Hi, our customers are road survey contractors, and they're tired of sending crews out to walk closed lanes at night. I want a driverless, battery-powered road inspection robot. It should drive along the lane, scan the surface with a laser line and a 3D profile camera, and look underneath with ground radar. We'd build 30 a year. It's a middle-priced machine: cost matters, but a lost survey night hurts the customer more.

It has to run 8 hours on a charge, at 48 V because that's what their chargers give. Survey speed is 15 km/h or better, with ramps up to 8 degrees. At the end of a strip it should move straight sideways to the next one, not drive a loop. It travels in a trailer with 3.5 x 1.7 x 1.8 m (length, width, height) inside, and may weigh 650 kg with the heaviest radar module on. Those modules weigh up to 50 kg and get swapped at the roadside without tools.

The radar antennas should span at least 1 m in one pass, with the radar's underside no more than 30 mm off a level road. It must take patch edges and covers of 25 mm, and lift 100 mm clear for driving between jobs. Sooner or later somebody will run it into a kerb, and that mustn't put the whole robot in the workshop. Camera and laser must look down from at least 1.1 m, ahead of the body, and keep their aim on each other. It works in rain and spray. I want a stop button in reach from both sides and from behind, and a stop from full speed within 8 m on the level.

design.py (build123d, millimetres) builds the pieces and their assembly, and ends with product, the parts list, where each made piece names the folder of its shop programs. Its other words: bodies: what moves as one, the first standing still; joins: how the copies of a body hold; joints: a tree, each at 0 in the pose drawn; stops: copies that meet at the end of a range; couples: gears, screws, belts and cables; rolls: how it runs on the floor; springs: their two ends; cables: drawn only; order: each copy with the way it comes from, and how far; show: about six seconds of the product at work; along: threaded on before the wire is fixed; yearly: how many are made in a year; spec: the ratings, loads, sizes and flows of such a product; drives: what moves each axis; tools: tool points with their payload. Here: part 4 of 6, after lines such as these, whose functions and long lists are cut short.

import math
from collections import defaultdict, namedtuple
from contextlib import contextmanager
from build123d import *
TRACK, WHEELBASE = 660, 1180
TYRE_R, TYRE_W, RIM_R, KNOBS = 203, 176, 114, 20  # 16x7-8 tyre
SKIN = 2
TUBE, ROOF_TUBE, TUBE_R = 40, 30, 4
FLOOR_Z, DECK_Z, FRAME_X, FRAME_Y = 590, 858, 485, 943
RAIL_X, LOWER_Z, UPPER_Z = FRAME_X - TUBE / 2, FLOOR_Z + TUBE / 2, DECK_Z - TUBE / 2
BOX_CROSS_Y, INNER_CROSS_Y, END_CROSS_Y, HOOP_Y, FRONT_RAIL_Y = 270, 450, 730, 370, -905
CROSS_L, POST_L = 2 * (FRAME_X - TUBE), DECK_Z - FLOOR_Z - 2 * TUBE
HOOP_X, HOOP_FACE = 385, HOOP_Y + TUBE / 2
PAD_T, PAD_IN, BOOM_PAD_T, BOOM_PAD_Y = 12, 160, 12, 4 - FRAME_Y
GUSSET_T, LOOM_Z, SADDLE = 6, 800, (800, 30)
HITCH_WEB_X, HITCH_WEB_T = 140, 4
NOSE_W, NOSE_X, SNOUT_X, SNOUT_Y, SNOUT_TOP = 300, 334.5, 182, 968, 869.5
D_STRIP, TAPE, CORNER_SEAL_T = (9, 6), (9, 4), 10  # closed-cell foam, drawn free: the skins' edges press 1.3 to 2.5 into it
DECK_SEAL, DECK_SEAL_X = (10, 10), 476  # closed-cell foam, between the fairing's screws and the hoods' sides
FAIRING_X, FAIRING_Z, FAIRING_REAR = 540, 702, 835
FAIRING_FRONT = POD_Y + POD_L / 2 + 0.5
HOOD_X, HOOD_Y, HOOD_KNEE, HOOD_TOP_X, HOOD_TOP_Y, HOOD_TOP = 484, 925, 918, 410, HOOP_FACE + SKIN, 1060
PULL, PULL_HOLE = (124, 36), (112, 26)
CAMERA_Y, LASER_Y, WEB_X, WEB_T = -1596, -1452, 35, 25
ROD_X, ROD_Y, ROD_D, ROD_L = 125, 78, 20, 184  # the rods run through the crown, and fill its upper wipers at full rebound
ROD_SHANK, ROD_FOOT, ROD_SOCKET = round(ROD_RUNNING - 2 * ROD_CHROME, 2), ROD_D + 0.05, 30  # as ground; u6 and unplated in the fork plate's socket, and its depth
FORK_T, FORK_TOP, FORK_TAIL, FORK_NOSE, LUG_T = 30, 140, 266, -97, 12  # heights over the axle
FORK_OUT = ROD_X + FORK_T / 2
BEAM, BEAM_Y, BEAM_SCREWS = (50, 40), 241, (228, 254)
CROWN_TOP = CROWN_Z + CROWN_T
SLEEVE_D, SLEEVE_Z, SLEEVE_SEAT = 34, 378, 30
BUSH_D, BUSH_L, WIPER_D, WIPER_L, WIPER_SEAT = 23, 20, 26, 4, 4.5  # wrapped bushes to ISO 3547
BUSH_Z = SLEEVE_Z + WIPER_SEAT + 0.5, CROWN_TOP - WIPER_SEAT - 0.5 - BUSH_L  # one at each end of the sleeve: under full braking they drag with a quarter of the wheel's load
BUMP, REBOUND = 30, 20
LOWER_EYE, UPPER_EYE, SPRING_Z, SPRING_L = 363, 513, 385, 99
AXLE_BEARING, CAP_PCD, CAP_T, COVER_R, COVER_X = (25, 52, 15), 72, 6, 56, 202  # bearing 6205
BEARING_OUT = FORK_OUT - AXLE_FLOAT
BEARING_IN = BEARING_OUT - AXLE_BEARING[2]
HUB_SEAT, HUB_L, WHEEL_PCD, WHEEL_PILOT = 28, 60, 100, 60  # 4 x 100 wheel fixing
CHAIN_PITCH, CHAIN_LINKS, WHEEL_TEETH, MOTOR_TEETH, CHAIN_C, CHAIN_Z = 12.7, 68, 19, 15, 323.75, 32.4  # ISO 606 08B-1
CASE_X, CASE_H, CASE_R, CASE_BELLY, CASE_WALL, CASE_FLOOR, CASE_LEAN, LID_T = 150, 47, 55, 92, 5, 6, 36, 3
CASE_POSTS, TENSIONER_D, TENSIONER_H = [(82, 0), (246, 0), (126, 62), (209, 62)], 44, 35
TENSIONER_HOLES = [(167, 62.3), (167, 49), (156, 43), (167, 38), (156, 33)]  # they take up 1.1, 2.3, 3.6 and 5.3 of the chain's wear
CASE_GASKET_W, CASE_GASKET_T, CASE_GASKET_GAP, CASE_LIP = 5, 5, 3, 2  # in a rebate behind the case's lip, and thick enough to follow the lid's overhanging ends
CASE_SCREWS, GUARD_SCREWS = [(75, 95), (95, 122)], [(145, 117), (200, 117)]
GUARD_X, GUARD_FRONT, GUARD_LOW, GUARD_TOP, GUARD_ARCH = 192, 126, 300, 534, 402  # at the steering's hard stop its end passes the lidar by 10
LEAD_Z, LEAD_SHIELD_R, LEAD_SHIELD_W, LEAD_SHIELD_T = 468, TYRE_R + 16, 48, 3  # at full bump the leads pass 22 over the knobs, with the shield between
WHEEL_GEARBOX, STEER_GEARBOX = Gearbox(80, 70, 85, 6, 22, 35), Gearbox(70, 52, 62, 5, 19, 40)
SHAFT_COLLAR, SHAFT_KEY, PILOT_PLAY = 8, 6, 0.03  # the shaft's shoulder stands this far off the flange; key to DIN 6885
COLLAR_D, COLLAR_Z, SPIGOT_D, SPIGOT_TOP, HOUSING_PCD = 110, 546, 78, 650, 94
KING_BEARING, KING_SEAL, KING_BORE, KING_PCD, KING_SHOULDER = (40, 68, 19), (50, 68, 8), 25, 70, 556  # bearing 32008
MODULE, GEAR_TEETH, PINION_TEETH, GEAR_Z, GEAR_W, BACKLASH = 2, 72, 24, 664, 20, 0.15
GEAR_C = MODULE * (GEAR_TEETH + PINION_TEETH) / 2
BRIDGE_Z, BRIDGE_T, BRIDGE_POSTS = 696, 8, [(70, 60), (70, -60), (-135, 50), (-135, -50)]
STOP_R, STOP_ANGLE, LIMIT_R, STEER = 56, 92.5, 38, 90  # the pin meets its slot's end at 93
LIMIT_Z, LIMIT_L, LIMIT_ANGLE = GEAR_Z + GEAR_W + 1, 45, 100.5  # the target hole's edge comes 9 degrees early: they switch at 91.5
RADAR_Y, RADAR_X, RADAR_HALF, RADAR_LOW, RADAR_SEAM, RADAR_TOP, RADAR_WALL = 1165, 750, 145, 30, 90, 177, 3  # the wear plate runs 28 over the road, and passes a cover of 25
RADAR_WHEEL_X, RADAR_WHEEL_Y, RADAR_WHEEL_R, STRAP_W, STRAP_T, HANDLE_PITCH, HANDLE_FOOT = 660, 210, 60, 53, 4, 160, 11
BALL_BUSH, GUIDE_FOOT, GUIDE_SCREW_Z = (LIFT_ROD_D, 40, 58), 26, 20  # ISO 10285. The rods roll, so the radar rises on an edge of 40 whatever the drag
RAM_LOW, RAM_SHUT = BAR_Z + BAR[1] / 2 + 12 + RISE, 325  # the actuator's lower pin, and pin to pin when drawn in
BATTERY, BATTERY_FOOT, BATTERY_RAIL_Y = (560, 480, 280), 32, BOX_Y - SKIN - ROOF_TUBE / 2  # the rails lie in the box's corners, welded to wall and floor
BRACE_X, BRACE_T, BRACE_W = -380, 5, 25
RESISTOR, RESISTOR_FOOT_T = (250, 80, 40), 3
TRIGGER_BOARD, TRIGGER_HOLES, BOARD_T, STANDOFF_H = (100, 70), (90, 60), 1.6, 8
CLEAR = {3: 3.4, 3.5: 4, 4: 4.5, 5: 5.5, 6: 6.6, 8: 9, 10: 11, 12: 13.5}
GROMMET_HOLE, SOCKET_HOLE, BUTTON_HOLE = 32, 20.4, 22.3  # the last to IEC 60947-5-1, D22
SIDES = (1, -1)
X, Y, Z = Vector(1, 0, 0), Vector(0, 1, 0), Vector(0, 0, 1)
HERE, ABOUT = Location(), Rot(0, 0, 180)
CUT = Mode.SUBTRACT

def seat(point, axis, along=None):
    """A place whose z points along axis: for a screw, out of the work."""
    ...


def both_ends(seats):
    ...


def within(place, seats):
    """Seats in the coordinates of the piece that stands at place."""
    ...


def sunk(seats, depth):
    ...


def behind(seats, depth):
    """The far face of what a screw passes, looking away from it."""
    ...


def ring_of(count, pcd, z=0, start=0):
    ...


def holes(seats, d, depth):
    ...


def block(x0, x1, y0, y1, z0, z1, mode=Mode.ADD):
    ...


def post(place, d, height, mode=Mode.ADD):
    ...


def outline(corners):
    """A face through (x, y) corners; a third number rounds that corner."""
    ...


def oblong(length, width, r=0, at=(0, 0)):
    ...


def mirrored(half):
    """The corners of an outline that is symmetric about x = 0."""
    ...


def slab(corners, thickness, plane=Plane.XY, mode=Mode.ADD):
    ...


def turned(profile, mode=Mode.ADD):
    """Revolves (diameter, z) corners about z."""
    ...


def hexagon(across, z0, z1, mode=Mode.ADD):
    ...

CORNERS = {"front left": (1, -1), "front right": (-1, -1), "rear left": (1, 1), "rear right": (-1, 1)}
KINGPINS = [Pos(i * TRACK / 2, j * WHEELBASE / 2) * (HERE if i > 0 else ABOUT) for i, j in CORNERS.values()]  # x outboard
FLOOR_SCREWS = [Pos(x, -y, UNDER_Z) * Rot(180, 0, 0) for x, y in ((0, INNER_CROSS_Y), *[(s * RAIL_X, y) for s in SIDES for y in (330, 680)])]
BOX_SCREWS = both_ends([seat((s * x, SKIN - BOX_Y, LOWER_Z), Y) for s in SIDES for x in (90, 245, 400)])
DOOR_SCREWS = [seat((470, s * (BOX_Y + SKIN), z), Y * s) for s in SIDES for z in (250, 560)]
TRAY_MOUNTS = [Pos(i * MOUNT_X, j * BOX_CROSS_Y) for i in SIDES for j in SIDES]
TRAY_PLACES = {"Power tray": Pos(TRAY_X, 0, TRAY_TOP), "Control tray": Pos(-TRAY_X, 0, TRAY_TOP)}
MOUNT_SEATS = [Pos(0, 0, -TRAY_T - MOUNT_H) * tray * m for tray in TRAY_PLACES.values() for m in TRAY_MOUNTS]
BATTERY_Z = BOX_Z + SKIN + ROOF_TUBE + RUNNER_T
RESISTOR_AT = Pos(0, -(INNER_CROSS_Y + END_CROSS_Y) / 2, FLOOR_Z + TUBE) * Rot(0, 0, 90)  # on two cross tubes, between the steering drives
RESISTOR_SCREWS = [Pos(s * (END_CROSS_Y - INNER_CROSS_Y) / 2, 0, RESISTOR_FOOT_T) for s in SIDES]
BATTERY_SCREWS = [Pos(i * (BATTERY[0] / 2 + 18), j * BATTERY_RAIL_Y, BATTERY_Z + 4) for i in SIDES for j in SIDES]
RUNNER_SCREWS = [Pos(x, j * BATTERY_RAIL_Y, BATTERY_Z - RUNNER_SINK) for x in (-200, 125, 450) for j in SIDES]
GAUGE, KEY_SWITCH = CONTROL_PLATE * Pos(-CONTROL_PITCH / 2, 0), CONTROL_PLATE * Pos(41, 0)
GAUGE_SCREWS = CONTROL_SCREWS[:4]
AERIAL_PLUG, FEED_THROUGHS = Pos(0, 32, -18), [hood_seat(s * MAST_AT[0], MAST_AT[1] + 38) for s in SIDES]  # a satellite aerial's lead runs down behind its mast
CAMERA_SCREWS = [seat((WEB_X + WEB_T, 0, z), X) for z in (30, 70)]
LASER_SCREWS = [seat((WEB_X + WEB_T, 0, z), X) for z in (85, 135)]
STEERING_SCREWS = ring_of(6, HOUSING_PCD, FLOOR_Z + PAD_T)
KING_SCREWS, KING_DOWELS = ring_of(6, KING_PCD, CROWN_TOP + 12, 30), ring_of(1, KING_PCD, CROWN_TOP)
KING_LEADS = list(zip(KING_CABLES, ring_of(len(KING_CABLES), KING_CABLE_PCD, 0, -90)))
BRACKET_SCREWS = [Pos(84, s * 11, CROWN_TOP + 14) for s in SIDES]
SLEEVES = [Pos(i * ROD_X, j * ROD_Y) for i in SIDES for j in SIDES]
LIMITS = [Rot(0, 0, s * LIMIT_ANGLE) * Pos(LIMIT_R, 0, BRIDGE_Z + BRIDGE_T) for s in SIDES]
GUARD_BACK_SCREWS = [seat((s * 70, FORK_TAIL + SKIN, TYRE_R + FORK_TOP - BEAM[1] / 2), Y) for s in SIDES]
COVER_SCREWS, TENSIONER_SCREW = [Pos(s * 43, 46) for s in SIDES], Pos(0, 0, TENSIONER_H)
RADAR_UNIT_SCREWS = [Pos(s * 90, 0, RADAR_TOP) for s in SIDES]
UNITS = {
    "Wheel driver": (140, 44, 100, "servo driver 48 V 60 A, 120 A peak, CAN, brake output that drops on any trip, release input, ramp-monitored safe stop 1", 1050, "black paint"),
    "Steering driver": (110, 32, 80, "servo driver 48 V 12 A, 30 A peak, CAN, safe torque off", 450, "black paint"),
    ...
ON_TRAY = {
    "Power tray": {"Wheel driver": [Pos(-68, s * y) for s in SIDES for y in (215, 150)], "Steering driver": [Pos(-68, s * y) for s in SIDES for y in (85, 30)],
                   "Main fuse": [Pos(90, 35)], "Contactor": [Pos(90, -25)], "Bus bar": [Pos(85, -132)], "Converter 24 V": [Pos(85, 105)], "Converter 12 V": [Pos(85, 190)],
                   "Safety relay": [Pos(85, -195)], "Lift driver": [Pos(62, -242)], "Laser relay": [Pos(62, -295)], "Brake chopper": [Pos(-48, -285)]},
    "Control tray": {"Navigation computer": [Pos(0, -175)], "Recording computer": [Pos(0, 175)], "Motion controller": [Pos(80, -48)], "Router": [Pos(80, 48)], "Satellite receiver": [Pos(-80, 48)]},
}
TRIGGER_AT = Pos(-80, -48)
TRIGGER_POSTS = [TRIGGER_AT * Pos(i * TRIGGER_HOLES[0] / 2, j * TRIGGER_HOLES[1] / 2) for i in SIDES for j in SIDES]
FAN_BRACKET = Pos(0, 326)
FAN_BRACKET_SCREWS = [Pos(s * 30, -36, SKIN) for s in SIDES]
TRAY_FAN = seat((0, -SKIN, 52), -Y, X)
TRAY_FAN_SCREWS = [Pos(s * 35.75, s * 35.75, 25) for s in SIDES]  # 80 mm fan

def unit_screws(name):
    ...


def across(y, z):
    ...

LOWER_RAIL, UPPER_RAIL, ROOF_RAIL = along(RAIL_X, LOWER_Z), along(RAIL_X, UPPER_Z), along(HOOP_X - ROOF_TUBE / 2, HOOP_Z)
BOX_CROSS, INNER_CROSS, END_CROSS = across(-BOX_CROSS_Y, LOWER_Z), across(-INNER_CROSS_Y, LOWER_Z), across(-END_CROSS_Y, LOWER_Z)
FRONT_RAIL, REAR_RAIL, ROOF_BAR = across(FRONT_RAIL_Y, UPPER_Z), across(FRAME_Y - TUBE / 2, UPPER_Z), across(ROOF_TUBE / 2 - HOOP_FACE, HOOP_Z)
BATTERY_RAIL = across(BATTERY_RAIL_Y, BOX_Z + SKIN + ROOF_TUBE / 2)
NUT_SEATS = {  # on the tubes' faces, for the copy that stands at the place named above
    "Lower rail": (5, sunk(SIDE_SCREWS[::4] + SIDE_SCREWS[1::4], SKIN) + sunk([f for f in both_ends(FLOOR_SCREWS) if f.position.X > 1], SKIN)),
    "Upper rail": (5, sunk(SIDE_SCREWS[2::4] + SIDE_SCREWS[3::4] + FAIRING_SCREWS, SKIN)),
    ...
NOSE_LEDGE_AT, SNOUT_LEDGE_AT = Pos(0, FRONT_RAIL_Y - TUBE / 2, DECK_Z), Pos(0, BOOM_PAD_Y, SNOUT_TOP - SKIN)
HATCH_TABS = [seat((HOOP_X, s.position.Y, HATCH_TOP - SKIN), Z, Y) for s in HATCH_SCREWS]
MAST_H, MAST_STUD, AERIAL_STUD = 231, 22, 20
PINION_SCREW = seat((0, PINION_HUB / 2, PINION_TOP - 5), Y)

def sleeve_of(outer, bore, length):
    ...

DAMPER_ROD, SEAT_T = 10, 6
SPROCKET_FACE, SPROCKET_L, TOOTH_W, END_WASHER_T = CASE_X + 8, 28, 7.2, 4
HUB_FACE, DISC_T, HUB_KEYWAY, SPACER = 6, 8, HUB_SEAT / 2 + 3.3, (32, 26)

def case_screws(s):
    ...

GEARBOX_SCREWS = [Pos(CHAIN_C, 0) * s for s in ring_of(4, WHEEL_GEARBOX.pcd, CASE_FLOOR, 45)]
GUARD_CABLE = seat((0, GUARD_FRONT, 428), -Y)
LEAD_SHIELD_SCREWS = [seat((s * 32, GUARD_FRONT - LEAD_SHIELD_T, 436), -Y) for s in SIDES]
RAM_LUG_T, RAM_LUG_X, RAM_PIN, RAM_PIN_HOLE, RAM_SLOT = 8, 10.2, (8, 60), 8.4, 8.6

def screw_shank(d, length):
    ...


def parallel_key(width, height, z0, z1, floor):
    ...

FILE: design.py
def make_tape(length):
    with BuildPart() as tape:
        block(0, length, -TAPE[0] / 2, TAPE[0] / 2, 0, TAPE[1])
    return tape.part


def make_deck_seal():
    """A dam along rail and fairing, from one skirt's strip to the other's: rain that runs in under hoods and hatch goes out again over the side"""
    foot = [(-HOOD_Y, 0), (FAIRING_FRONT, 0), (FAIRING_FRONT, SKIN), (FAIRING_REAR - SKIN, SKIN), (FAIRING_REAR - SKIN, 0), (HOOD_Y, 0)]
    with BuildPart() as strip:
        slab(foot + [(y, z + DECK_SEAL[1]) for y, z in reversed(foot)], DECK_SEAL[0], Plane.YZ.offset(-DECK_SEAL[0] / 2))
    return strip.part


def make_kingpin_grommet():
    with BuildPart() as grommet:  # grips the wheel's cables, and keeps spray out of the kingpin
        post(HERE, KING_BORE + 1, 14)
        for d, at in KING_LEADS:
            post(at, d, 14, CUT)
    return grommet.part


def make_grommet():
    bore, lip = GROMMET_HOLE - 6, GROMMET_HOLE + 3
    with BuildPart() as grommet:
        turned([(bore, -4), (lip, -4), (lip, -SKIN), (GROMMET_HOLE, -SKIN), (GROMMET_HOLE, 0), (lip, 0), (lip, 2), (bore, 2)])
    return grommet.part


def make_taper_cup():
    with BuildPart() as cup:
        turned([(57, 0), (KING_BEARING[1], 0), (KING_BEARING[1], 14.5), (64, 14.5)])
    return cup.part


def make_taper_cone():
    with BuildPart() as cone:  # with its rollers and cage
        turned([(KING_BEARING[0], 1), (57.42, 1), (63.94, 14.5), (62, 17), (54, 17), (54, KING_BEARING[2]), (KING_BEARING[0], KING_BEARING[2])])
    return cone.part


def make_shaft_seal(bore, outer, width):
    with BuildPart() as seal:
        turned([(bore + 1, 0), (outer, 0), (outer, width), (outer - 3, width), (outer - 3, 2), (bore + 4, 2), (bore + 4, 6), (bore, 6), (bore, 4)])
    return seal.part


def make_rod_wiper():
    """Its back is z = 0, and its lip looks along z."""
    with BuildPart() as wiper:
        turned([(ROD_D + 3, 0), (WIPER_D + 0.04, 0), (WIPER_D + 0.04, WIPER_L), (ROD_SHANK, WIPER_L), (ROD_SHANK, WIPER_L - 1)])
    return wiper.part


def make_ball_bush():
    bore, d, length = BALL_BUSH
    with BuildPart() as bush:
        turned([(bore + 0.05, 0), (d - 1, 0), (d, 0.5), (d, length - 0.5), (d - 1, length), (bore + 0.05, length)])
    return bush.part


def make_bearing_inner_ring():
    return sleeve_of(33.6, AXLE_BEARING[0], AXLE_BEARING[2])


def make_bearing_outer_ring():
    return sleeve_of(AXLE_BEARING[1], 33.7, AXLE_BEARING[2])


STEER_MOTOR, WHEEL_MOTOR = (60, 82, 122, 20), (80, 100, 190, 28)  # the motor's square, length of the gearbox, length of the motor, diameter of its socket


def gearbox_holes(gearbox):
    return behind(ring_of(4, gearbox.pcd, 0, 45), 0)


def make_gearbox(size, length):
    """Its face is z = 0, and the shaft points to -z."""
    bore = size.shaft + 8.1
    with BuildPart() as gearbox:
        turned([(0, -3), (size.pilot, -3), (size.pilot, 0), (size.square - 2, 0), (size.square - 2, length), (0, length)])
        slab(oblong(size.square, size.square, 6), 14)
        slab(oblong(size.square, size.square, 6), -22, Plane.XY.offset(length))
        turned([(0, -3), (bore, -3), (bore, 20), (bore + 10, 20), (bore + 10, 30), (0, 30)], CUT)
        holes(gearbox_holes(size), size.thread, 12)
    return gearbox.part


def servo_socket(size):
    """The mouth of the angled socket for power, brake and encoder; it looks toward the gearbox."""
    return Pos((size[0] + size[3]) / 2 - 1, 0, size[1] + size[2] - 55)


def make_servo(size):
    side, start, length, socket = size
    with BuildPart() as motor:
        slab(oblong(side, side, 6), 10, Plane.XY.offset(start))
        slab([c for i, j in ((-1, -1), (1, -1), (1, 1), (-1, 1)) for c in ((i * side / 2, j * side * 0.36), (i * side * 0.36, j * side / 2))[::i * j]], length - 35, Plane.XY.offset(start + 10))
        post(Pos(0, 0, start + length - 25), side - 6, 25)
        post(servo_socket(size), socket, 28)
    return motor.part


WHEEL_SHAFT_END = [seat((0, 0, -WHEEL_GEARBOX.reach), -Z)]


def make_output_shaft(size, tapped_end=()):
    d, reach = size.shaft, size.reach
    with BuildPart() as shaft:
        turned([(0, -reach), (d - 1, -reach), (d, 0.5 - reach), (d, -SHAFT_COLLAR), (d + 8, -SHAFT_COLLAR), (d + 8, 20), (d + 18, 20), (d + 18, 30), (0, 30)])
        parallel_key(SHAFT_KEY, SHAFT_KEY, 1 - reach, -SHAFT_COLLAR - 1, d / 2 - 0.6 * SHAFT_KEY)
        if tapped_end:
            holes(tapped_end, 8, 19)
    return shaft.part


def pitch_radius(teeth):
    return CHAIN_PITCH / 2 / math.sin(math.pi / teeth)


def chain_pins():
    """Clockwise from the top of the wheel's sprocket."""
    r1, r2 = pitch_radius(WHEEL_TEETH), pitch_radius(MOTOR_TEETH)
    a = math.asin((r1 - r2) / CHAIN_C)
    wrap = MOTOR_TEETH * (0.5 - a / math.pi)
    run, pins = (CHAIN_LINKS - wrap - WHEEL_TEETH * (0.5 + a / math.pi)) / 2, []
    for k in range(CHAIN_LINKS):
        if k < run:
            pins.append(Vector(r1 * math.sin(a), r1 * math.cos(a)) + Vector(math.cos(a), -math.sin(a)) * k * CHAIN_PITCH)
        elif k < run + wrap:
            pins.append(Vector(CHAIN_C, 0) + Vector(0, r2).rotate(Axis.Z, -math.degrees(a) - (k - run) * 360 / MOTOR_TEETH))
        elif k < 2 * run + wrap:
            pins.append(Vector(CHAIN_C + r2 * math.sin(a), -r2 * math.cos(a)) - Vector(math.cos(a), math.sin(a)) * (k - run - wrap) * CHAIN_PITCH)
        else:
            pins.append(Vector(0, -r1).rotate(Axis.Z, math.degrees(a) - (k - 2 * run - wrap) * 360 / WHEEL_TEETH))
    return pins


def make_chain():
    """The plates are drawn as two bands"""
    r1, r2 = pitch_radius(WHEEL_TEETH), pitch_radius(MOTOR_TEETH)
    with BuildPart() as chain:
        with BuildSketch(Plane.XY.offset(-6.5), Plane.XY.offset(3.9)):
            for grow, mode in ((5.9, Mode.ADD), (-5.9, CUT)):
                a, p, q = math.asin((r1 - r2) / CHAIN_C), r1 + grow, r2 + grow
                Circle(p, mode=mode)
                with Locations((CHAIN_C, 0)):
                    Circle(q, mode=mode)
                Polygon(*[(x + r * math.sin(a), s * r * math.cos(a)) for x, r, s in ((0, p, -1), (CHAIN_C, q, -1), (CHAIN_C, q, 1), (0, p, 1))], align=None, mode=mode)
        extrude(amount=2.6)
        post([Pos(p.X, p.Y, -3.9) for p in chain_pins()], 8.51, 7.8)
    return chain.part


def make_sprocket(teeth, hub, bore, key):
    """The teeth are centred on z = 0 with a gap on +x, and the hub points to -z."""
    r, half = pitch_radius(teeth), TOOTH_W / 2
    with BuildPart() as sprocket:
        post(Pos(0, 0, -half), 2 * r + 5, TOOTH_W)
        with BuildSketch(Plane.XY.offset(-half)):
            with PolarLocations(r, teeth):
                Circle(4.3)
                Polygon((-1.47, -4.04), (4, -6), (4, 6), (-1.47, 4.04), align=None)
        extrude(amount=TOOTH_W, mode=CUT)
        post(Pos(0, 0, half - SPROCKET_L), hub, SPROCKET_L - TOOTH_W)
        holes([Pos(0, 0, half)], bore + 0.02, SPROCKET_L)
        block(0, bore / 2 + 1.3 + key / 4, -key / 2, key / 2, half - SPROCKET_L, half, CUT)
    return sprocket.part


PISTON_D, PISTON_Z = 18, 454  # the piston's underside; at full rebound it lands on the buffer at the rod's guide


def make_damper_body():
    top, bore, guide = SPRING_Z + SPRING_L, PISTON_D + 0.2, PISTON_Z - REBOUND
    with BuildPart() as body:
        turned([(DAMPER_ROD + 0.1, 428), (24, 428), (26, 430), (26, top - 5), (32.4, top - 5), (32.4, top), (46, top), (46, top + 6), (20, top + 10), (13, top + 12), (13, UPPER_EYE - 8), (0, UPPER_EYE - 8), (0, top + 8),
                (bore, top + 8), (bore, guide), (DAMPER_ROD + 0.1, guide)])
        post(seat((-7, 0, UPPER_EYE), X), 22, 14)
        holes([seat((7, 0, UPPER_EYE), X)], 8.05, 14)
    return body.part


def make_damper_rod():
    top = SPRING_Z - SEAT_T
    with BuildPart() as rod:
        turned([(0, LOWER_EYE - 11), (24, LOWER_EYE - 11), (30, LOWER_EYE - 5), (30, top), (DAMPER_ROD, top), (DAMPER_ROD, PISTON_Z), (PISTON_D, PISTON_Z), (PISTON_D, PISTON_Z + 6), (0, PISTON_Z + 6)])
        block(-LUG_T / 2 - 0.2, LUG_T / 2 + 0.2, -16, 16, LOWER_EYE - 12, LOWER_EYE + 12, CUT)
        holes([seat((15, 0, LOWER_EYE), X)], 8.2, 15)
        holes([seat((0, 0, LOWER_EYE), X)], 8, 16)
        post(seat((14, 0, LOWER_EYE), X), 15, 2, CUT)
    return rod.part


def make_tyre():
    half, skin = TYRE_W / 2, TYRE_R - 7
    outside = [(203.2, 62), (203.2, 70), (2 * RIM_R + 0.4, 70), (260, half - 4, 30), (340, half + 2, 60), (2 * skin - 4, half - 10, 22), (2 * skin, 20)]
    inside = [(2 * skin - 14, 20), (2 * skin - 20, half - 18, 16), (336, half - 6, 50), (250, half - 14, 20), (226, 62)]
    flip = lambda side: [(c[0], -c[1], *c[2:]) for c in reversed(side)]
    knob = [(-8, -12), (3, -11, 4), (10, 0, 9), (3, 11, 4), (-8, 12), (-4, 0, 12)]
    with BuildPart() as tyre:
        turned(outside + flip(outside) + flip(inside)[::-1] + inside[::-1])
        knobs = [Rot(0, 0, 360 * (k + row % 2 / 2) / KNOBS) * seat((skin - 6, 0, z), X, Z) * outline(knob) for row, z in enumerate((-68, -38, 0, 38, 68)) for k in range(KNOBS)]
        extrude([f for k, f in enumerate(knobs) if KNOBS <= k < 4 * KNOBS], amount=TYRE_R - skin + 6)
        extrude([f for k, f in enumerate(knobs) if not KNOBS <= k < 4 * KNOBS], amount=TYRE_R - skin + 3)
    return tyre.part


def make_rim():
    half = [(203.2, 30), (203.2, 70), (2 * RIM_R, 70), (2 * RIM_R, 76, 2), (198, 76, 5), (188, 34)]
    with BuildPart() as rim:
        turned([(WHEEL_PILOT, HUB_FACE), (184, HUB_FACE, 4), *[(c[0], -c[1], *c[2:]) for c in reversed(half)], (196, -20), (196, 20), *half, (184, HUB_FACE + DISC_T, 4), (WHEEL_PILOT, HUB_FACE + DISC_T)])
        holes(ring_of(4, WHEEL_PCD, HUB_FACE + DISC_T, 45), CLEAR[10], DISC_T)
        for place in ring_of(8, 150, HUB_FACE, 22.5):
            slab([(-11, -14, 5), (11, -20, 5), (11, 20, 5), (-11, 14, 5)], DISC_T, place, CUT)
    return rim.part


def make_encoder():
    with BuildPart() as encoder:
        turned([(36, 0), (86, 0), (86, 3), (54, 3), (54, 34), (0, 34), (0, 8), (36, 8)])
        holes(ring_of(4, CAP_PCD, 3, 45), CLEAR[6], 3)
    return encoder.part


def make_magnet_hub():
    with BuildPart() as hub:
        screw_shank(8, 16)
        post(HERE, 32, 6)
        hexagon(19, 6, 12)
    return hub.part


def make_limit_switch():
    with BuildPart() as switch:
        post(Pos(0, 0, LIMIT_Z - BRIDGE_Z - BRIDGE_T), 8, LIMIT_L)
        hexagon(13, 0, 4)
    return switch.part


def make_ram_housing():
    """The rear pin is the origin and lies along y; the rod points to +z."""
    with BuildPart() as housing:
        slab(oblong(82, 44, 22, (-19, 0)), 30, Plane.XY.offset(14))
        slab([(-10, 15), (-10, -10, 10), (10, -10, 10), (10, 15)], 20, Plane.XZ.offset(-10))
        post(Pos(0, 0, 44), 33, RAM_SHUT - 61)
        post(Pos(0, 0, RAM_SHUT - 31), 36, 14)
        post(Pos(-38, 0, 44), 34, 58)
        post(Pos(-34, 0, 3), 10, 12)
        post(Pos(0, 0, 42), 20.3, RAM_SHUT, CUT)
        holes([seat((0, 10, 0), Y)], RAM_PIN[0] + 0.1, 20)
    return housing.part


def make_ram_rod():
    with BuildPart() as rod:
        turned([(0, 44), (20, 44), (20, RAM_SHUT + 8), (16, RAM_SHUT + 10), (0, RAM_SHUT + 10)])
        holes([seat((0, 10, RAM_SHUT), Y)], RAM_PIN[0] + 0.1, 20)
    return rod.part


def make_radar_wheel():
    half = [(18.1, STRAP_W / 2 - 2.2), (36, STRAP_W / 2 - 2.2), (40, 8), (80, 8), (84, 18), (2 * RADAR_WHEEL_R, 18, 11)]
    with BuildPart() as wheel:
        turned(half + [(c[0], -c[1], *c[2:]) for c in reversed(half)])
        for s in SIDES:  # grooves in the tread
            turned(oblong(12, 3, at=(2 * RADAR_WHEEL_R, s * 6)), CUT)
    return wheel.part


def make_radar_wheel_sleeve():
    """The bearings' inner rings and their spacers. The axle's nut clamps the cheeks on it, and leaves the hub free."""
    half = [(12.05, STRAP_W / 2), (24, STRAP_W / 2), (24, STRAP_W / 2 - 2), (18, STRAP_W / 2 - 2)]
    with BuildPart() as sleeve:
        turned(half + [(d, -z) for d, z in reversed(half)])
    return sleeve.part


def make_handle():
    half = HANDLE_PITCH / 2
    with BuildPart() as handle:
        slab(mirrored([(half - 26, 38, 10), (half - 26, 0), (half + 12, 0), (half + 8, 56, 20)]), 26, Plane.YZ.offset(-13))
        fillet([e for e in handle.edges() if abs(e.center().X) > 12 and e.center().Z > 1], 4)
        holes([Pos(0, s * half, 60) for s in SIDES], CLEAR[6], 60)
        holes([Pos(0, s * half, 60) for s in SIDES], 11, 60 - HANDLE_FOOT)
    return handle.part


# ---------------------------------------------------------------- bought: fittings and electrics
def make_flush_pull():
    length, width = PULL_HOLE[0] - 0.3, PULL_HOLE[1] - 0.3
    with BuildPart() as pull:
        slab(oblong(*PULL, 5), 1.5)
        slab(oblong(length, width, 3), -13)
        for s in SIDES:
            slab([(s * (width / 2 - 0.5), -SKIN - 0.05), (s * (width / 2 + 0.6), -SKIN - 0.05), (s * (width / 2 - 0.5), -9)], 40, Plane.YZ.offset(-20))
        slab(oblong(length - 3, width - 3, 2), -13, Plane.XY.offset(1.5), CUT)
    return pull.part


def make_fitting(profile):
    """A round panel fitting: z = 0 is the panel's face."""
    with BuildPart() as fitting:
        turned([(0, profile[0][1]), *profile, (0, profile[-1][1])])
    return fitting.part


FITTINGS = {  # thread, its length, and the (diameter, z) outline in front of the panel
    "Stop button": (22, 48, [(29, 0), (29, 8), (22, 10), (22, 17), (40, 17), (40, 25, 5), (20, 31)]),
    "Isolator": (40, 44, [(56, 0), (56, 5), (46, 7), (44, 22, 3)]),
    "Hatch lamp": (22, 36, [(30, 0), (30, 4), (24, 5), (22, 12, 4), (8, 14)]),
    "Surround camera": (16, 24, [(20, 0), (20, 2), (10, 4)]),
    "Beacon base": (20, 14, [(100, 0), (100, 4), (96, 6), (96, 38)]),
    "Rod aerial": (12, 16, [(20, 0), (20, 4), (14, 6), (14, 24), (20, 26), (20, 50), (22, 52), (22, 298), (19, 300)]),
    "Whip aerial": (16, 18, [(28, 0), (28, 12), (14, 22), (12, 80), (6, 90), (4.5, 625)]),
    "Panel socket": (20, 22, [(28, 0), (28, 4), (22, 4), (22, 16), (25, 16), (25, 34), (14, 44)]),
    "Range sensor": (30, 70, [(40, 0), (40, 20, 2), (34, 20), (34, 19)]),
    "Aerial feed-through": (12, 22, [(18, 0), (18, 3), (11, 3), (11, 7), (15, 7), (15, 22), (8, 26), (8, 38)]),
}


STUD_L, KEY_SWITCH_L, KEY_SWITCH_BACK, GAUGE_BACK = 22, 16, 45, 40  # threads; how far contact block and plug reach behind the control plate's face


def make_panel_fitting(name):
    thread, length, front = FITTINGS[name]
    return make_fitting([(thread, -length), (thread, 0), *front])


def make_beacon_lens():
    with BuildPart() as lens:
        turned([(88, 38), (94, 38), (92, 90, 8), (0, 90), (0, 87), (86, 87, 6)])
    return lens.part


def make_flat_fitting(size, height, thread, length=STUD_L):
    """A square-faced fitting on a central thread."""
    with BuildPart() as fitting:
        slab(oblong(*size, 3), height)
        chamfer(fitting.edges().group_by(Axis.Z)[-1], 1)
        post(Pos(0, 0, -length), thread, length)
        if height > 5:
            post(Pos(0, 0, height - 1), min(size) - 10, 1, CUT)
    return fitting.part


def make_key_switch():
    with BuildPart() as switch:
        add(make_flat_fitting((30, 26), 9, 16, KEY_SWITCH_L))
        post(Pos(0, 0, -KEY_SWITCH_BACK), 14, KEY_SWITCH_BACK - KEY_SWITCH_L)
    return switch.part


def make_marker_lens():
    with BuildPart() as lens:
        slab(oblong(68, 22, 9), 17, Plane.XY.offset(12))
        fillet(lens.edges().group_by(Axis.Z)[-1], 7)
    return lens.part


def make_battery_gauge():
    with BuildPart() as gauge:
        slab(oblong(41.4, 15.4, 2), -2 * SKIN - 1, Plane.XY.offset(1))
        slab(oblong(78, 40, 3), -14, Plane.XY.offset(-2 * SKIN))
        post(Pos(0, 0, -GAUGE_BACK), 12, GAUGE_BACK - 2 * SKIN)
        holes(sunk(within(GAUGE, GAUGE_SCREWS), 2 * SKIN), 3, 9)
    return gauge.part


def make_satellite_aerial():
    with BuildPart() as aerial:  # on a 5/8-11 UNC thread
        turned([(15.875, 0), (36, 0), (70, 22), (146, 32), (152, 38), (120, 52, 60), (40, 62, 100), (0, 62), (0, AERIAL_STUD + 2), (15.875, AERIAL_STUD + 2)])
        for d, z, height in ((8, 0, 12), (15, 12, 16), (11, 28, 14)):  # its TNC socket, with the lead's plug
            post(AERIAL_PLUG * Pos(0, 0, z), d, height)
    return aerial.part


LIDAR_D, LIDAR_H, LIDAR_BAND = 104, 80, (19, 72)


def make_lidar():
    """Its base is z = 0."""
    with BuildPart() as lidar:
        turned([(0, 0), (LIDAR_D, 0), (LIDAR_D, LIDAR_BAND[0]), (94, LIDAR_BAND[0]), (94, LIDAR_BAND[1]), (LIDAR_D, LIDAR_BAND[1]), (LIDAR_D, LIDAR_H, 3), (0, LIDAR_H)])
        holes([seat((0, s * 30, 0), -Z) for s in SIDES], 5, 10)
    return lidar.part


def make_lidar_window():
    with BuildPart() as window:
        turned([(94, LIDAR_BAND[0]), (LIDAR_D - 2, LIDAR_BAND[0]), (LIDAR_D - 2, LIDAR_BAND[1]), (94, LIDAR_BAND[1])])
    return window.part


def make_depth_camera():
    with BuildPart() as camera:
        slab(oblong(2 * WEB_X, 50, 4), 86)
        turned([(0, 0), (40, 0), (40, -12), (46, -12), (46, -38), (0, -38)])
        holes(sunk(CAMERA_SCREWS, WEB_T), 5, 12)
    return camera.part


def make_line_laser():
    with BuildPart() as laser:
        slab(oblong(2 * WEB_X, 56, 4), 120, Plane.XY.offset(42))
        post(Pos(0, 0, 6), 34, 36)
        holes(sunk(LASER_SCREWS, WEB_T), 5, 12)
    return laser.part


def make_window(d):
    return make_fitting([(d, 0), (d, 2)])


def make_fan(size, thickness, pitch):
    with BuildPart() as fan:
        slab(oblong(size, size, 4), thickness)
        post(Pos(0, 0, 2), size - 4, thickness, CUT)
        for place in ring_of(4, size * 0.62):
            slab(oblong(size * 0.24, size * 0.3, 4), 2, place, CUT)
        post(HERE, size * 0.4, thickness - 1)
        holes([Pos(i * pitch / 2, j * pitch / 2, thickness) for i in SIDES for j in SIDES], 4.4, thickness)
    return fan.part


BATTERY_POLES = [(240, 60), (240, -60), (240, -140)]


def make_battery():
    with BuildPart() as battery:
        slab(oblong(*BATTERY[:2], 8), BATTERY[2])
        slab(oblong(BATTERY[0] + 2 * BATTERY_FOOT, BATTERY[1], 8), 4)
        for s in SIDES:  # a handle on each end
            slab([(s * (BATTERY[0] / 2 + v), u, *r) for u, v, *r in mirrored([(70, 36, 6), (70, 0), (84, 0), (84, 50, 20)])], 20, Plane.XY.offset(150))
        post([Pos(*at, BATTERY[2]) for at in BATTERY_POLES], 30, 18)
        holes(sunk(BATTERY_SCREWS, BATTERY_Z), CLEAR[6], 4)
    return battery.part


PORTS = {"Wheel driver": 9, "Steering driver": 6, "Main fuse": 2, "Contactor": 4, "Bus bar": 21, "Brake chopper": 5, "Converter 24 V": 13, "Converter 12 V": 5, "Safety relay": 10, "Lift driver": 3, "Laser relay": 3,
         "Navigation computer": 9, "Recording computer": 5, "Motion controller": 17, "Router": 8, "Satellite receiver": 5}


def unit_ports(name):
    """The sockets on a unit's top."""
    length, width, height = UNITS[name][:3]
    rows = math.ceil(PORTS[name] / (length // 15))
    count = math.ceil(PORTS[name] / rows)
    return [Pos((k % count - (count - 1) / 2) * (length - 8) / count, (k // count - (rows - 1) / 2) * 18, height + 8) for k in range(PORTS[name])]


def make_unit(name):
    length, width, height = UNITS[name][:3]
    with BuildPart() as unit:
        block(-length / 2, length / 2, -width / 2, width / 2, 0, height)
        block(-length / 2 - 12, length / 2 + 12, -width / 2, width / 2, 0, 3)
        if "computer" in name or "Converter" in name:  # cooling ribs
            with Locations(*[(0, s * y, height) for s in SIDES for y in range(14, width // 2 - 3, 8)]):
                Box(length, 4, 24, mode=CUT)
        with Locations(*sunk(unit_ports(name), 4)):
            Box(12, 13, 8)
        holes(unit_screws(name), CLEAR[4], 3)
    return unit.part


def make_brake_resistor():
    length, width, height = RESISTOR
    with BuildPart() as resistor:
        block(-length / 2, length / 2, -width / 2, width / 2, 0, height)
        with Locations(*[(0, y, height) for y in range(-30, 31, 10)]):
            Box(length, 5, 8, mode=CUT)
        slab(oblong(length + 50, width - 20, 4), RESISTOR_FOOT_T)
        holes(RESISTOR_SCREWS, CLEAR[5], RESISTOR_FOOT_T)
    return resistor.part


RADAR_UNIT = (220, 120, 45)


def make_radar_unit():
    with BuildPart() as unit:  # pulse generator, antenna switches, sampler and digitiser
        slab(oblong(*RADAR_UNIT[:2], 4), -RADAR_UNIT[2])
        holes(sunk(RADAR_UNIT_SCREWS, RADAR_TOP), 5, 12)
    return unit.part


# ---------------------------------------------------------------- how it goes together
PLACES, BODIES, JOINS, STEPS = defaultdict(list), defaultdict(list, frame=[]), [], [[]]
JOINTS, STOPS, COUPLES, SPRINGS, DRIVES, TYRES = [], [], [], [], [], []
UP, DOWN = Z, -Z
# Every screw and stud of the wheel modules, steering drives, boom and lift is set with medium thread locker, which is not listed as a join


def listed(vector):
    return [round(v, 4) for v in Vector(vector)]


def copy(piece, place, body):
    PLACES[piece].append(place)
    BODIES[body].append(name := f"{piece}-{len(PLACES[piece])}")
    return name


def fit(piece, places, way=None, body="frame", travel=60, to=(), by=None, **how):
    """Puts copies of a piece at places. Each comes in from way, or along its own z, and is joined to the copies in to."""
    places, names, steps = places if isinstance(places, list) else [places], [], defaultdict(list)
    for place in places:
        names.append(copy(piece, place, body))
        steps[tuple(listed(Plane(place).z_dir if way is None else way))].append(names[-1])
    STEPS[-1] += [{"put": put, **(how or {"from": list(side), "travel": travel})} for side, put in steps.items()]
    JOINS.extend([name, other, by] for name in names for other in to)
    return names


def fit_unit(parts, way, travel=80):
    """The parts of one bought unit, each as (piece, place, body)."""
    STEPS[-1].append({"put": (names := [copy(*part) for part in parts]), "from": listed(way), "travel": travel})
    return names


def screws(kind, d, length, seats, body="frame"):
    return fit(f"{kind} screw {'M' * (kind != 'Tapping')}{d}x{length}", seats, None, body, length + 2)


def mount(piece, place, thread, grip, body="frame", lens=None):
    """A panel fitting and the nut behind it."""
    fit_unit([(p, place, body) for p in (piece, lens) if p], Plane(place).z_dir, 60)
    fit(f"Panel nut M{thread}", behind([place], grip), None, body, 45)


@contextmanager
def aside(group, way, travel, last=None):
    """What is fitted inside is built on the bench, and then put in as one; last is where it stands before a last move sideways."""
    STEPS.append([])
    yield
    steps = STEPS.pop()
    how = {"from": listed(way), "travel": travel} if last is None else {"path": [listed(last), listed(way * travel)]}
    STEPS[-1] += [{"group": group, "steps": steps}, {"put": ["@" + group], **how}]


def joint(name, kind, on, moves, at, axis, **more):
    JOINTS.append({"name": name, "type": kind, "on": on, "moves": moves, "at": listed(at), "axis": listed(axis), **more})


def ends(place):
    return [place, ABOUT * place]


def set_rivet_nuts(*pieces):
    for piece in pieces:
        d, seats = NUT_SEATS[piece]
        for n, turn in enumerate(ends(HERE), 1):
            fit(f"Rivet nut M{d}", [turn * s for s in seats], travel=18, to=[f"{piece}-{n}"], by="crimp")

def weld_frame():
    rails = fit("Lower rail", ends(LOWER_RAIL), UP)
    box, inner, outer = [fit(piece, ends(place), UP, to=rails, by="weld") for piece, place in (("Box cross tube", BOX_CROSS), ("Inner cross tube", INNER_CROSS), ("End cross tube", END_CROSS))]
    for place, (i, j) in zip(KINGPINS, CORNERS.values()):
        fit("Steering pad", place, UP, to=(rails[i < 0], inner[j > 0], outer[j > 0]), by="weld")
    posts = [fit("Frame post", [Pos(s * RAIL_X, j * y, (FLOOR_Z + DECK_Z) / 2) for j in SIDES for y in (BOX_CROSS_Y, END_CROSS_Y)], UP, to=[rail], by="weld") for s, rail in zip(SIDES, rails)]
    front_posts = [side[-1] for side in posts]
    uppers = [fit("Upper rail", place, UP, to=under, by="weld")[0] for place, under in zip(ends(UPPER_RAIL), posts)]
    hoops, outer = [fit("Upper cross tube", ends(across(-y, UPPER_Z)), UP, to=uppers, by="weld") for y in (HOOP_Y, END_CROSS_Y)]
    tips = [fit(piece, place, UP, to=uppers, by="weld")[0] for piece, place in (("Front rail", FRONT_RAIL), ("Rear rail", REAR_RAIL))]
    posts = [fit("Frame post", [Pos(s * (HOOP_X - TUBE / 2), -j * HOOP_Y, DECK_Z + POST_L / 2) for s in SIDES], UP, to=[hoop], by="weld") for j, hoop in zip(SIDES, hoops)]
    bars = [fit("Roof bar", place, UP, to=under, by="weld")[0] for place, under in zip(ends(ROOF_BAR), posts)]
    for turn, rail, upper in zip(ends(HERE), fit("Roof rail", ends(ROOF_RAIL), UP, to=bars, by="weld"), uppers):
        fit("Hatch tab", [turn * tab for tab in HATCH_TABS], UP, to=[rail], by="weld")
        fit("Lifting eye", [turn * seat((FRAME_X - TUBE, j * BOX_CROSS_Y, 0), -X, -Y) for j in SIDES], UP, travel=300, to=[upper], by="weld")
    pad = fit("Boom pad", HERE, UP, to=(outer[0], tips[0]), by="weld")
    hitch = fit("Hitch plate", HERE, Y, to=[tips[1]], by="weld")
    for s in SIDES:
        fit("Hitch web", Pos(s * HITCH_WEB_X, 0), X * s, to=(*hitch, tips[1], outer[1], "End cross tube-2"), by="weld")
    for s, upper, post in zip(SIDES, uppers, front_posts):
        fit("Pod gusset", Pos(0 if s > 0 else GUSSET_T - 2 * FRAME_X, 0), X * s, to=(upper, post), by="weld")
    fit("Nose ledge", [Pos(s * NOSE_X, 0) * NOSE_LEDGE_AT for s in SIDES], -Y, to=[tips[0]], by="weld")
    fit("Snout ledge", SNOUT_LEDGE_AT, -Y, to=pad, by="weld")
    for turn, hoop in zip(ends(HERE), hoops):
        fit("Loom saddle", turn * Pos(0, -HOOP_Y), DOWN, to=[hoop], by="weld")
    set_rivet_nuts(*[piece for piece in NUT_SEATS if piece != "Battery rail"])


def fit_underside():
    with aside("battery box", DOWN, 60):
        box = fit("Battery box", HERE, UP)
        shifts = HERE, Pos(0, -2 * BATTERY_RAIL_Y)
        rails = fit("Battery rail", [shift * BATTERY_RAIL for shift in shifts], UP, travel=450, to=box, by="weld")
        fit("Battery brace", seat((BRACE_X, 0, 0), X, Y), UP, travel=450, to=box, by="weld")
        for end, shift, rail in zip(("Rear", "Front"), shifts, rails):
            fit("Rivet nut M6", [shift * n for n in NUT_SEATS["Battery rail"][1]], travel=18, to=[rail], by="crimp")
            fit(f"{end} battery runner", HERE, UP, travel=450)
        screws("Button", 6, 20, RUNNER_SCREWS)
        fit("Clinch nut M5", behind(both_ends(DOOR_SCREWS), 2 * SKIN), to=box, by="press", travel=10)
    screws("Cap", 6, 20, BOX_SCREWS)
    fit("Floor", ends(HERE), DOWN)
    screws("Button", 5, 16, both_ends(FLOOR_SCREWS))


def corner_frame(name):
    """A corner's place, with y toward the motor, and the sign of its outboard x."""
    i, j = CORNERS[name]
    return Pos(i * TRACK / 2, j * WHEELBASE / 2) * (HERE if j < 0 else ABOUT), -i * j


def case_frame(name):
    place, s = corner_frame(name)
    return place * seat((-s * CASE_X, 0, TYRE_R), X * -s, (0, math.sin(math.radians(CASE_LEAN)), math.cos(math.radians(CASE_LEAN))))


def wheel_motor_frame(name):
    return case_frame(name) * Pos(CHAIN_C, 0) * Rot(180, 0, 0)


def fork_face(name, side, x):
    """On the axle, x from the tyre's middle, looking outboard (side 1) or inboard (side -1); its y is up."""
    place, s = corner_frame(name)
    return place * seat((side * s * x, 0, TYRE_R), X * side * s, Y * side * s)


def build_wheel_and_fork(name):
    """For a tyre, the chain lid, the wheel's sprocket and the bearing cap come off, and the axle is drawn outboard by hand; fork, chain case and motor stay on the robot."""
    (place, s), case = corner_frame(name), case_frame(name)
    fork, wheel, rotor, hand = f"{name} fork", f"{name} wheel", f"{name} sprocket", "Left" if corner_frame(name)[1] > 0 else "Right"
    out, pins = X * CORNERS[name][0], chain_pins()
    big = case * Pos(0, 0, CHAIN_Z) * Rot(0, 0, math.degrees(math.atan2(pins[-1].Y, pins[-1].X)))
    on_small = max(pins, key=lambda p: p.X)
    small = case * Pos(CHAIN_C, 0, CHAIN_Z) * Rot(0, 0, math.degrees(math.atan2(on_small.Y, on_small.X - CHAIN_C)))
    axis = big * Pos(0, 0, -CHAIN_Z - CASE_X) * Rot(180, 0, 0)
    on_beam = lambda x, u: [place * seat((i * x, u, TYRE_R + FORK_TOP - BEAM[1] / 2), X * i) for i in SIDES]
    bearing = lambda side: fit_unit([(f"Bearing {ring} ring", fork_face(name, side, BEARING_IN), body) for ring, body in (("inner", wheel), ("outer", fork))], out * side)

    beam = fit("Fork beam", place * Pos(0, BEAM_Y, TYRE_R + FORK_TOP - BEAM[1] / 2), UP, fork)
    fit("Dowel 8x20", on_beam(FORK_OUT - FORK_T - 10, BEAM_Y), None, fork, 25, beam, "press")
    for side in SIDES:  # each plate can turn on its dowel until the crown has lined the rods up: the screws get their torque then
        fit("Fork plate", place * seat((side * s * ROD_X, 0, TYRE_R), X, Y), out * side, fork)
    screws("Cap", 8, 45, [bolt for u in BEAM_SCREWS for bolt in on_beam(FORK_OUT, u)], fork)
    bearing(-1)
    with aside(wheel, DOWN, 280, out * 16):
        fit("Wheel hub", axis, UP, wheel)
        _, tyre = fit_unit([("Rim", axis, wheel), ("Tyre", place * seat((0, 0, TYRE_R), X, -Z), wheel)], out, 130)
        fit("Wheel bolt", [axis * b for b in ring_of(4, WHEEL_PCD, HUB_FACE + DISC_T, 45)], None, wheel, 25)
        fit("Hub spacer", axis * Pos(0, 0, -BEARING_IN), -out, wheel, 70)
    with aside(f"{name} axle", out, 340):
        axle = fit("Axle", axis, UP, wheel)
        fit("Hub key", axis, Plane(axis).x_dir, wheel, 15)
        JOINS.append([bearing(1)[0], axle[0], "press"])

    with aside(f"{name} chain case", -out, 420):
        fit(f"{hand} chain case", case, UP, fork)
        motor = wheel_motor_frame(name)
        _, servo, shaft = fit_unit([("Wheel gearbox", motor, fork), ("Wheel servo", motor * ABOUT, fork), ("Wheel gearbox shaft", small * Pos(0, 0, -CHAIN_Z) * Rot(180, 0, 0), rotor)], out)
        screws("Cap", 6, 16, [case * g for g in GEARBOX_SCREWS], fork)
    screws("Cap", 6, 30, [case * c for c in case_screws(s)], fork)
    fit("Sprocket spacer", fork_face(name, -1, BEARING_OUT), -out, wheel)
    fit("Sprocket key", axis, Plane(axis).x_dir, wheel, 9)
    driven, driver = fit("Wheel sprocket", big, -out, wheel), fit("Motor sprocket", small, -out, rotor)
    for sprocket, body in ((big, wheel), (small, rotor)):  # each stands 1 proud of its shaft, and is clamped to a shoulder
        fit("End washer M8", sprocket * Pos(0, 0, TOOTH_W / 2), None, body, 20)
        screws("Button", 8, 20, [sprocket * Pos(0, 0, TOOTH_W / 2 + END_WASHER_T)], body)
    chain = fit("Chain", case * Pos(0, 0, CHAIN_Z), None, fork, in_place="threaded")  # and closed by its connecting link
    puck = case * Pos(TENSIONER_HOLES[0][0], s * TENSIONER_HOLES[0][1], CASE_FLOOR)
    fit("Chain tensioner", puck, -out, fork)
    fit("Large washer M6", puck * TENSIONER_SCREW, None, fork, 15)
    screws("Button", 6, 45, sunk([puck * TENSIONER_SCREW], -1.6), fork)
    flat = lambda z, t: case * Pos(0, 0, z) * (HERE if s > 0 else Pos(0, 0, t) * Rot(180, 0, 0))
    gasket = fit("Chain gasket", flat(CASE_H - CASE_GASKET_T, CASE_GASKET_T), -out, fork)
    fit("Chain lid", flat(CASE_H, LID_T), -out, fork, to=gasket, by="glue")
    screws("Button", 5, 12, [case * Pos(x, s * y, CASE_H + LID_T) for x, y in CASE_POSTS], fork)

    cap = fork_face(name, 1, FORK_OUT)
    fit("Magnet hub", fork_face(name, 1, BEARING_OUT), None, wheel, 20)
    fit("Bearing cap", cap, None, fork)
    fit("Wheel encoder", cap * Pos(0, 0, CAP_T), None, fork)
    screws("Cap", 6, 20, [cap * c for c in ring_of(4, CAP_PCD, CAP_T + 3, 45)], fork)
    fit("Hub cover", cap * Pos(0, 0, CAP_T), None, fork)
    fit("Cap screw M4x10", [cap * c * Pos(0, 0, CAP_T + 6) for c in COVER_SCREWS], None, fork, 60)

    centre = (place * Pos(0, 0, TYRE_R)).position
    joint(wheel, "hinge", fork, wheel, centre, X)
    joint(f"{name} motor", "hinge", fork, rotor, small.position, X)
    COUPLES.append({"follows": f"{name} motor", "drive": wheel, "between": [driver[0], driven[0]], "belt": chain[0]})
    DRIVES.append({"joint": wheel, "by": [servo, shaft], "rated": 65, "peak": 120, "speed": 1580, "brake": True})  # 4.8 N m, 4000 rpm, 15.2 : 1, 90% efficient
    TYRES.append([wheel, tyre])
    return hand


def fit_kingpin_bearings(name, king, pin):
    """On the bench. The lower cone is pressed home by a tube on its ring, through the housing's open top."""
    bearing = lambda at: fit_unit([("Taper bearing cup", at, "frame"), ("Taper bearing cone", at, f"{name} crown")], Plane(at).z_dir)
    with aside(f"{name} housing", UP, 170):
        housing = fit("Steering housing", king, UP)
        lower, cone = bearing(king * Pos(0, 0, KING_SHOULDER + KING_BEARING[2]) * Rot(180, 0, 0))
        fit("Shaft seal", king * Pos(0, 0, COLLAR_Z + 1), DOWN, "frame", 15, housing, "press")
    upper, _ = bearing(king * Pos(0, 0, SPIGOT_TOP - KING_BEARING[2]))
    JOINS.extend([[lower, housing[0], "press"], [upper, housing[0], "press"], [cone, pin, "press"]])


def build_suspension(name, king, hand):
    (place, s), fork, crown = corner_frame(name), f"{name} fork", f"{name} crown"
    feet = [king * r * Pos(0, 0, TYRE_R + FORK_TOP) for r in SLEEVES]
    plates = [f"Fork plate-{len(PLACES['Fork plate']) - (r.position.X > 0)}" for r in SLEEVES]
    rods = [fit("Guide rod", foot, UP, fork, 40, [plate], "press")[0] for foot, plate in zip(feet, plates)]
    rings = [fit("Bump ring", foot, UP, fork, 200, [rod], "press")[0] for foot, rod in zip(feet, rods)]
    with aside(crown, UP, 170):
        plate = fit("Crown plate", king, UP, crown)
        fit("Dowel 8x20", [king * d for d in sunk(KING_DOWELS, 10)], UP, crown, 25, plate, "press")
        pin = fit("Kingpin", king, UP, crown, 30)
        screws("Cap", 8, 30, [king * k for k in KING_SCREWS], crown)
        fit_kingpin_bearings(name, king, pin[0])
        fit("Kingpin grommet", place * Pos(0, 0, CROWN_TOP - 4), DOWN, crown, 50, pin, "press")
        sleeves = fit("Guide sleeve", [king * r for r in SLEEVES], DOWN, crown, 40, plate, "press")
        for r, sleeve in zip(SLEEVES, sleeves):
            for z, floor, way in zip(BUSH_Z, (SLEEVE_Z + WIPER_SEAT, CROWN_TOP - WIPER_SEAT), (DOWN, UP)):
                fit("Guide bush", king * r * Pos(0, 0, z), way, crown, 30, [sleeve], "press")
                fit("Rod wiper", king * r * seat((0, 0, floor), way), way, crown, 10, [sleeve], "press")
    for side, turn in zip(("outer", "inner"), ends(HERE)):
        damper = king * turn * Pos(ROD_X, 0)
        with aside(f"{name} {side} damper", UP, 170):
            barrel, rod = fit_unit([("Damper body", damper, crown), ("Damper rod", damper, fork)], UP)
            spring = fit("Suspension spring", damper * Pos(0, 0, SPRING_Z), DOWN, fork, 140)
            fit("Spring seat", damper * Pos(0, 0, SPRING_Z), None, fork, path=[listed(Z * -4.5), listed(Plane(damper).x_dir * -40)], aside={rod: [0, 0, -5]})
        screws("Cap", 8, 30, [damper * seat((14, 0, LOWER_EYE), X)], fork)
        fit("Damper bracket", king * turn, UP, crown, 40)
        screws("Cap", 6, 25, [king * turn * b for b in BRACKET_SCREWS], crown)
        screws("Cap", 8, 35, [damper * seat((15, 0, UPPER_EYE), X)], crown)
        SPRINGS.append({"copy": spring[0], "from": [fork, listed(damper.position + Z * SPRING_Z)], "to": [crown, listed(damper.position + Z * (SPRING_Z + SPRING_L))]})
    bolts = [place * seat((s * GUARD_X, u, TYRE_R + v), X * s) for u, v in GUARD_SCREWS]
    fit("Guard standoff", sunk(bolts, GUARD_X - FORK_OUT), None, fork, 20)
    with aside(f"{name} guard", UP, 260):
        front = fit(f"{hand} motor guard", place, UP, fork)
        fit(f"{hand} guard back", place, UP + Plane(place).y_dir, fork, to=front, by="weld")
        fit("Grommet", place * GUARD_CABLE, None, fork, 15, front, "snap")
        fit("Clinch nut M5", [place * n for n in behind(LEAD_SHIELD_SCREWS, LEAD_SHIELD_T + SKIN)], None, fork, 10, front, "press")
    screws("Button", 6, 12, bolts, fork)
    screws("Button", 5, 12, [place * g for g in GUARD_BACK_SCREWS], fork)
    fit("Lead shield", place, None, fork, path=[listed(Plane(place).y_dir * -4), listed(Z * 10), listed(Plane(place).y_dir * -240)])
    screws("Button", 5, 10, [place * n for n in LEAD_SHIELD_SCREWS], fork)
    joint(f"{name} suspension", "slide", crown, fork, king.position + Z * SLEEVE_Z, Z, range=[-REBOUND, BUMP])
    STOPS.extend([{"joint": f"{name} suspension", "at": BUMP, "between": [rings[0], sleeves[0]]}, {"joint": f"{name} suspension", "at": -REBOUND, "between": [rod, barrel]}])


def bolt_posts(seats):
    fit("Large washer M8", seats, travel=10)
    screws("Button", 8, 20, sunk(seats, -2))


def build_corner(name, king):
    crown, pinion = f"{name} crown", f"{name} pinion"
    fit("Bridge post", [king * Pos(*at, FLOOR_Z + PAD_T) for at in BRIDGE_POSTS], UP)
    bolt_posts([king * seat((*at, FLOOR_Z), -Z) for at in BRIDGE_POSTS])
    with aside(f"{name} module", DOWN, 170):
        build_suspension(name, king, build_wheel_and_fork(name))
    screws("Cap", 8, 25, [king * c for c in STEERING_SCREWS])
    fit("Kingpin key", king, None, crown, path=[listed(Plane(king).x_dir * 7), listed(Z * 50)])
    fit("Gear seal", king * Pos(0, 0, SPIGOT_TOP + 0.5), UP, to=[f"Steering housing-{len(PLACES['Steering housing'])}"], by="press")
    gear = fit("Steering gear", king, UP, crown)
    fit("Stop pin", king * Pos(STOP_R, 0, GEAR_Z), UP, crown, 30, gear, "press")
    fit("Lock nut", king * Pos(0, 0, GEAR_Z + GEAR_W), UP, crown, 20)
    with aside(f"{name} steering drive", UP, 220):
        fit("Steering bridge", king, UP)
        motor, meshed = king * Pos(-GEAR_C, 0, BRIDGE_Z + BRIDGE_T), Rot(0, 0, 180 / PINION_TEETH)
        _, servo, shaft = fit_unit([("Steering gearbox", motor, "frame"), ("Steering servo", motor * ABOUT, "frame"), ("Steering gearbox shaft", motor * meshed, pinion)], UP)
        screws("Cap", 5, 16, [motor * g for g in behind(ring_of(4, STEER_GEARBOX.pcd, 0, 45), BRIDGE_T)])
        wheel = fit("Steering pinion", king * Pos(-GEAR_C, 0) * meshed, DOWN, pinion)
        fit("Set screw", king * Pos(-GEAR_C, 0) * meshed * PINION_SCREW * Pos(0, 0, 0.5), None, pinion, 12)
        fit("Limit switch", [king * at for at in LIMITS], UP, travel=25)
    bolt_posts([king * Pos(*at, BRIDGE_Z + BRIDGE_T) for at in BRIDGE_POSTS])
    joint(f"{name} steering", "hinge", "frame", crown, king.position + Z * KING_SHOULDER, Z, range=[-STEER, STEER])
    joint(pinion, "hinge", "frame", pinion, motor.position, Z)
    COUPLES.append({"follows": pinion, "drive": f"{name} steering", "ratio": -GEAR_TEETH / PINION_TEETH, "between": [wheel[0], gear[0]]})
    DRIVES.append({"joint": f"{name} steering", "by": [servo, shaft], "rated": 110, "peak": 180, "speed": 90})  # 1.27 N m, 150 : 1, held to the gearbox's torque; at peak the pinion bears 2700 N


def fit_electrics():
    fit("Battery", Pos(0, 0, BATTERY_Z), X, travel=900)
    screws("Cap", 6, 30, BATTERY_SCREWS)
    for place in ends(RESISTOR_AT):
        fit("Brake resistor", place, path=[listed(Z * 5), listed(Plane(place).x_dir * -520)])
        fit("Button screw M5x16", [place * r for r in RESISTOR_SCREWS], path=[listed(Z * 60), listed(Plane(place).x_dir * -520)])
    fit("Rubber mount", MOUNT_SEATS, UP, travel=22)
    for name, tray in TRAY_PLACES.items():
        with aside(name.lower(), UP, 480):
            fit(name, tray, UP)
            with aside(f"{name.lower()} fan", UP, 20):
                bracket = fit("Fan bracket", tray * FAN_BRACKET, UP)
                fit("Clinch nut M4", [tray * FAN_BRACKET * TRAY_FAN * n for n in behind(TRAY_FAN_SCREWS, 25 + SKIN)], travel=10, to=bracket, by="press")
                fit("Tray fan", tray * FAN_BRACKET * TRAY_FAN)
                screws("Cap", 4, 30, [tray * FAN_BRACKET * TRAY_FAN * f for f in TRAY_FAN_SCREWS])
            screws("Cap", 4, 8, [tray * FAN_BRACKET * f for f in FAN_BRACKET_SCREWS])
            for unit, places in ON_TRAY[name].items():
                fit(unit, [tray * at for at in places], UP, travel=120)
            screws("Cap", 4, 8, [tray * at * u for unit, places in ON_TRAY[name].items() for at in places for u in unit_screws(unit)])
            if name == "Control tray":
                fit("Board standoff", [tray * p for p in TRIGGER_POSTS], UP, travel=10)
                fit("Trigger board", tray * TRIGGER_AT * Pos(0, 0, STANDOFF_H), UP, travel=100)
                screws("Cap", 3, 6, [tray * p for p in sunk(TRIGGER_POSTS, -STANDOFF_H - BOARD_T)])
        screws("Cap", 6, 12, [tray * m for m in TRAY_MOUNTS])


def with_pull(piece, place, pull):
    panel = fit(piece, place, UP)
    fit("Flush pull", place * pull, to=panel, by="snap", travel=20)
    return panel
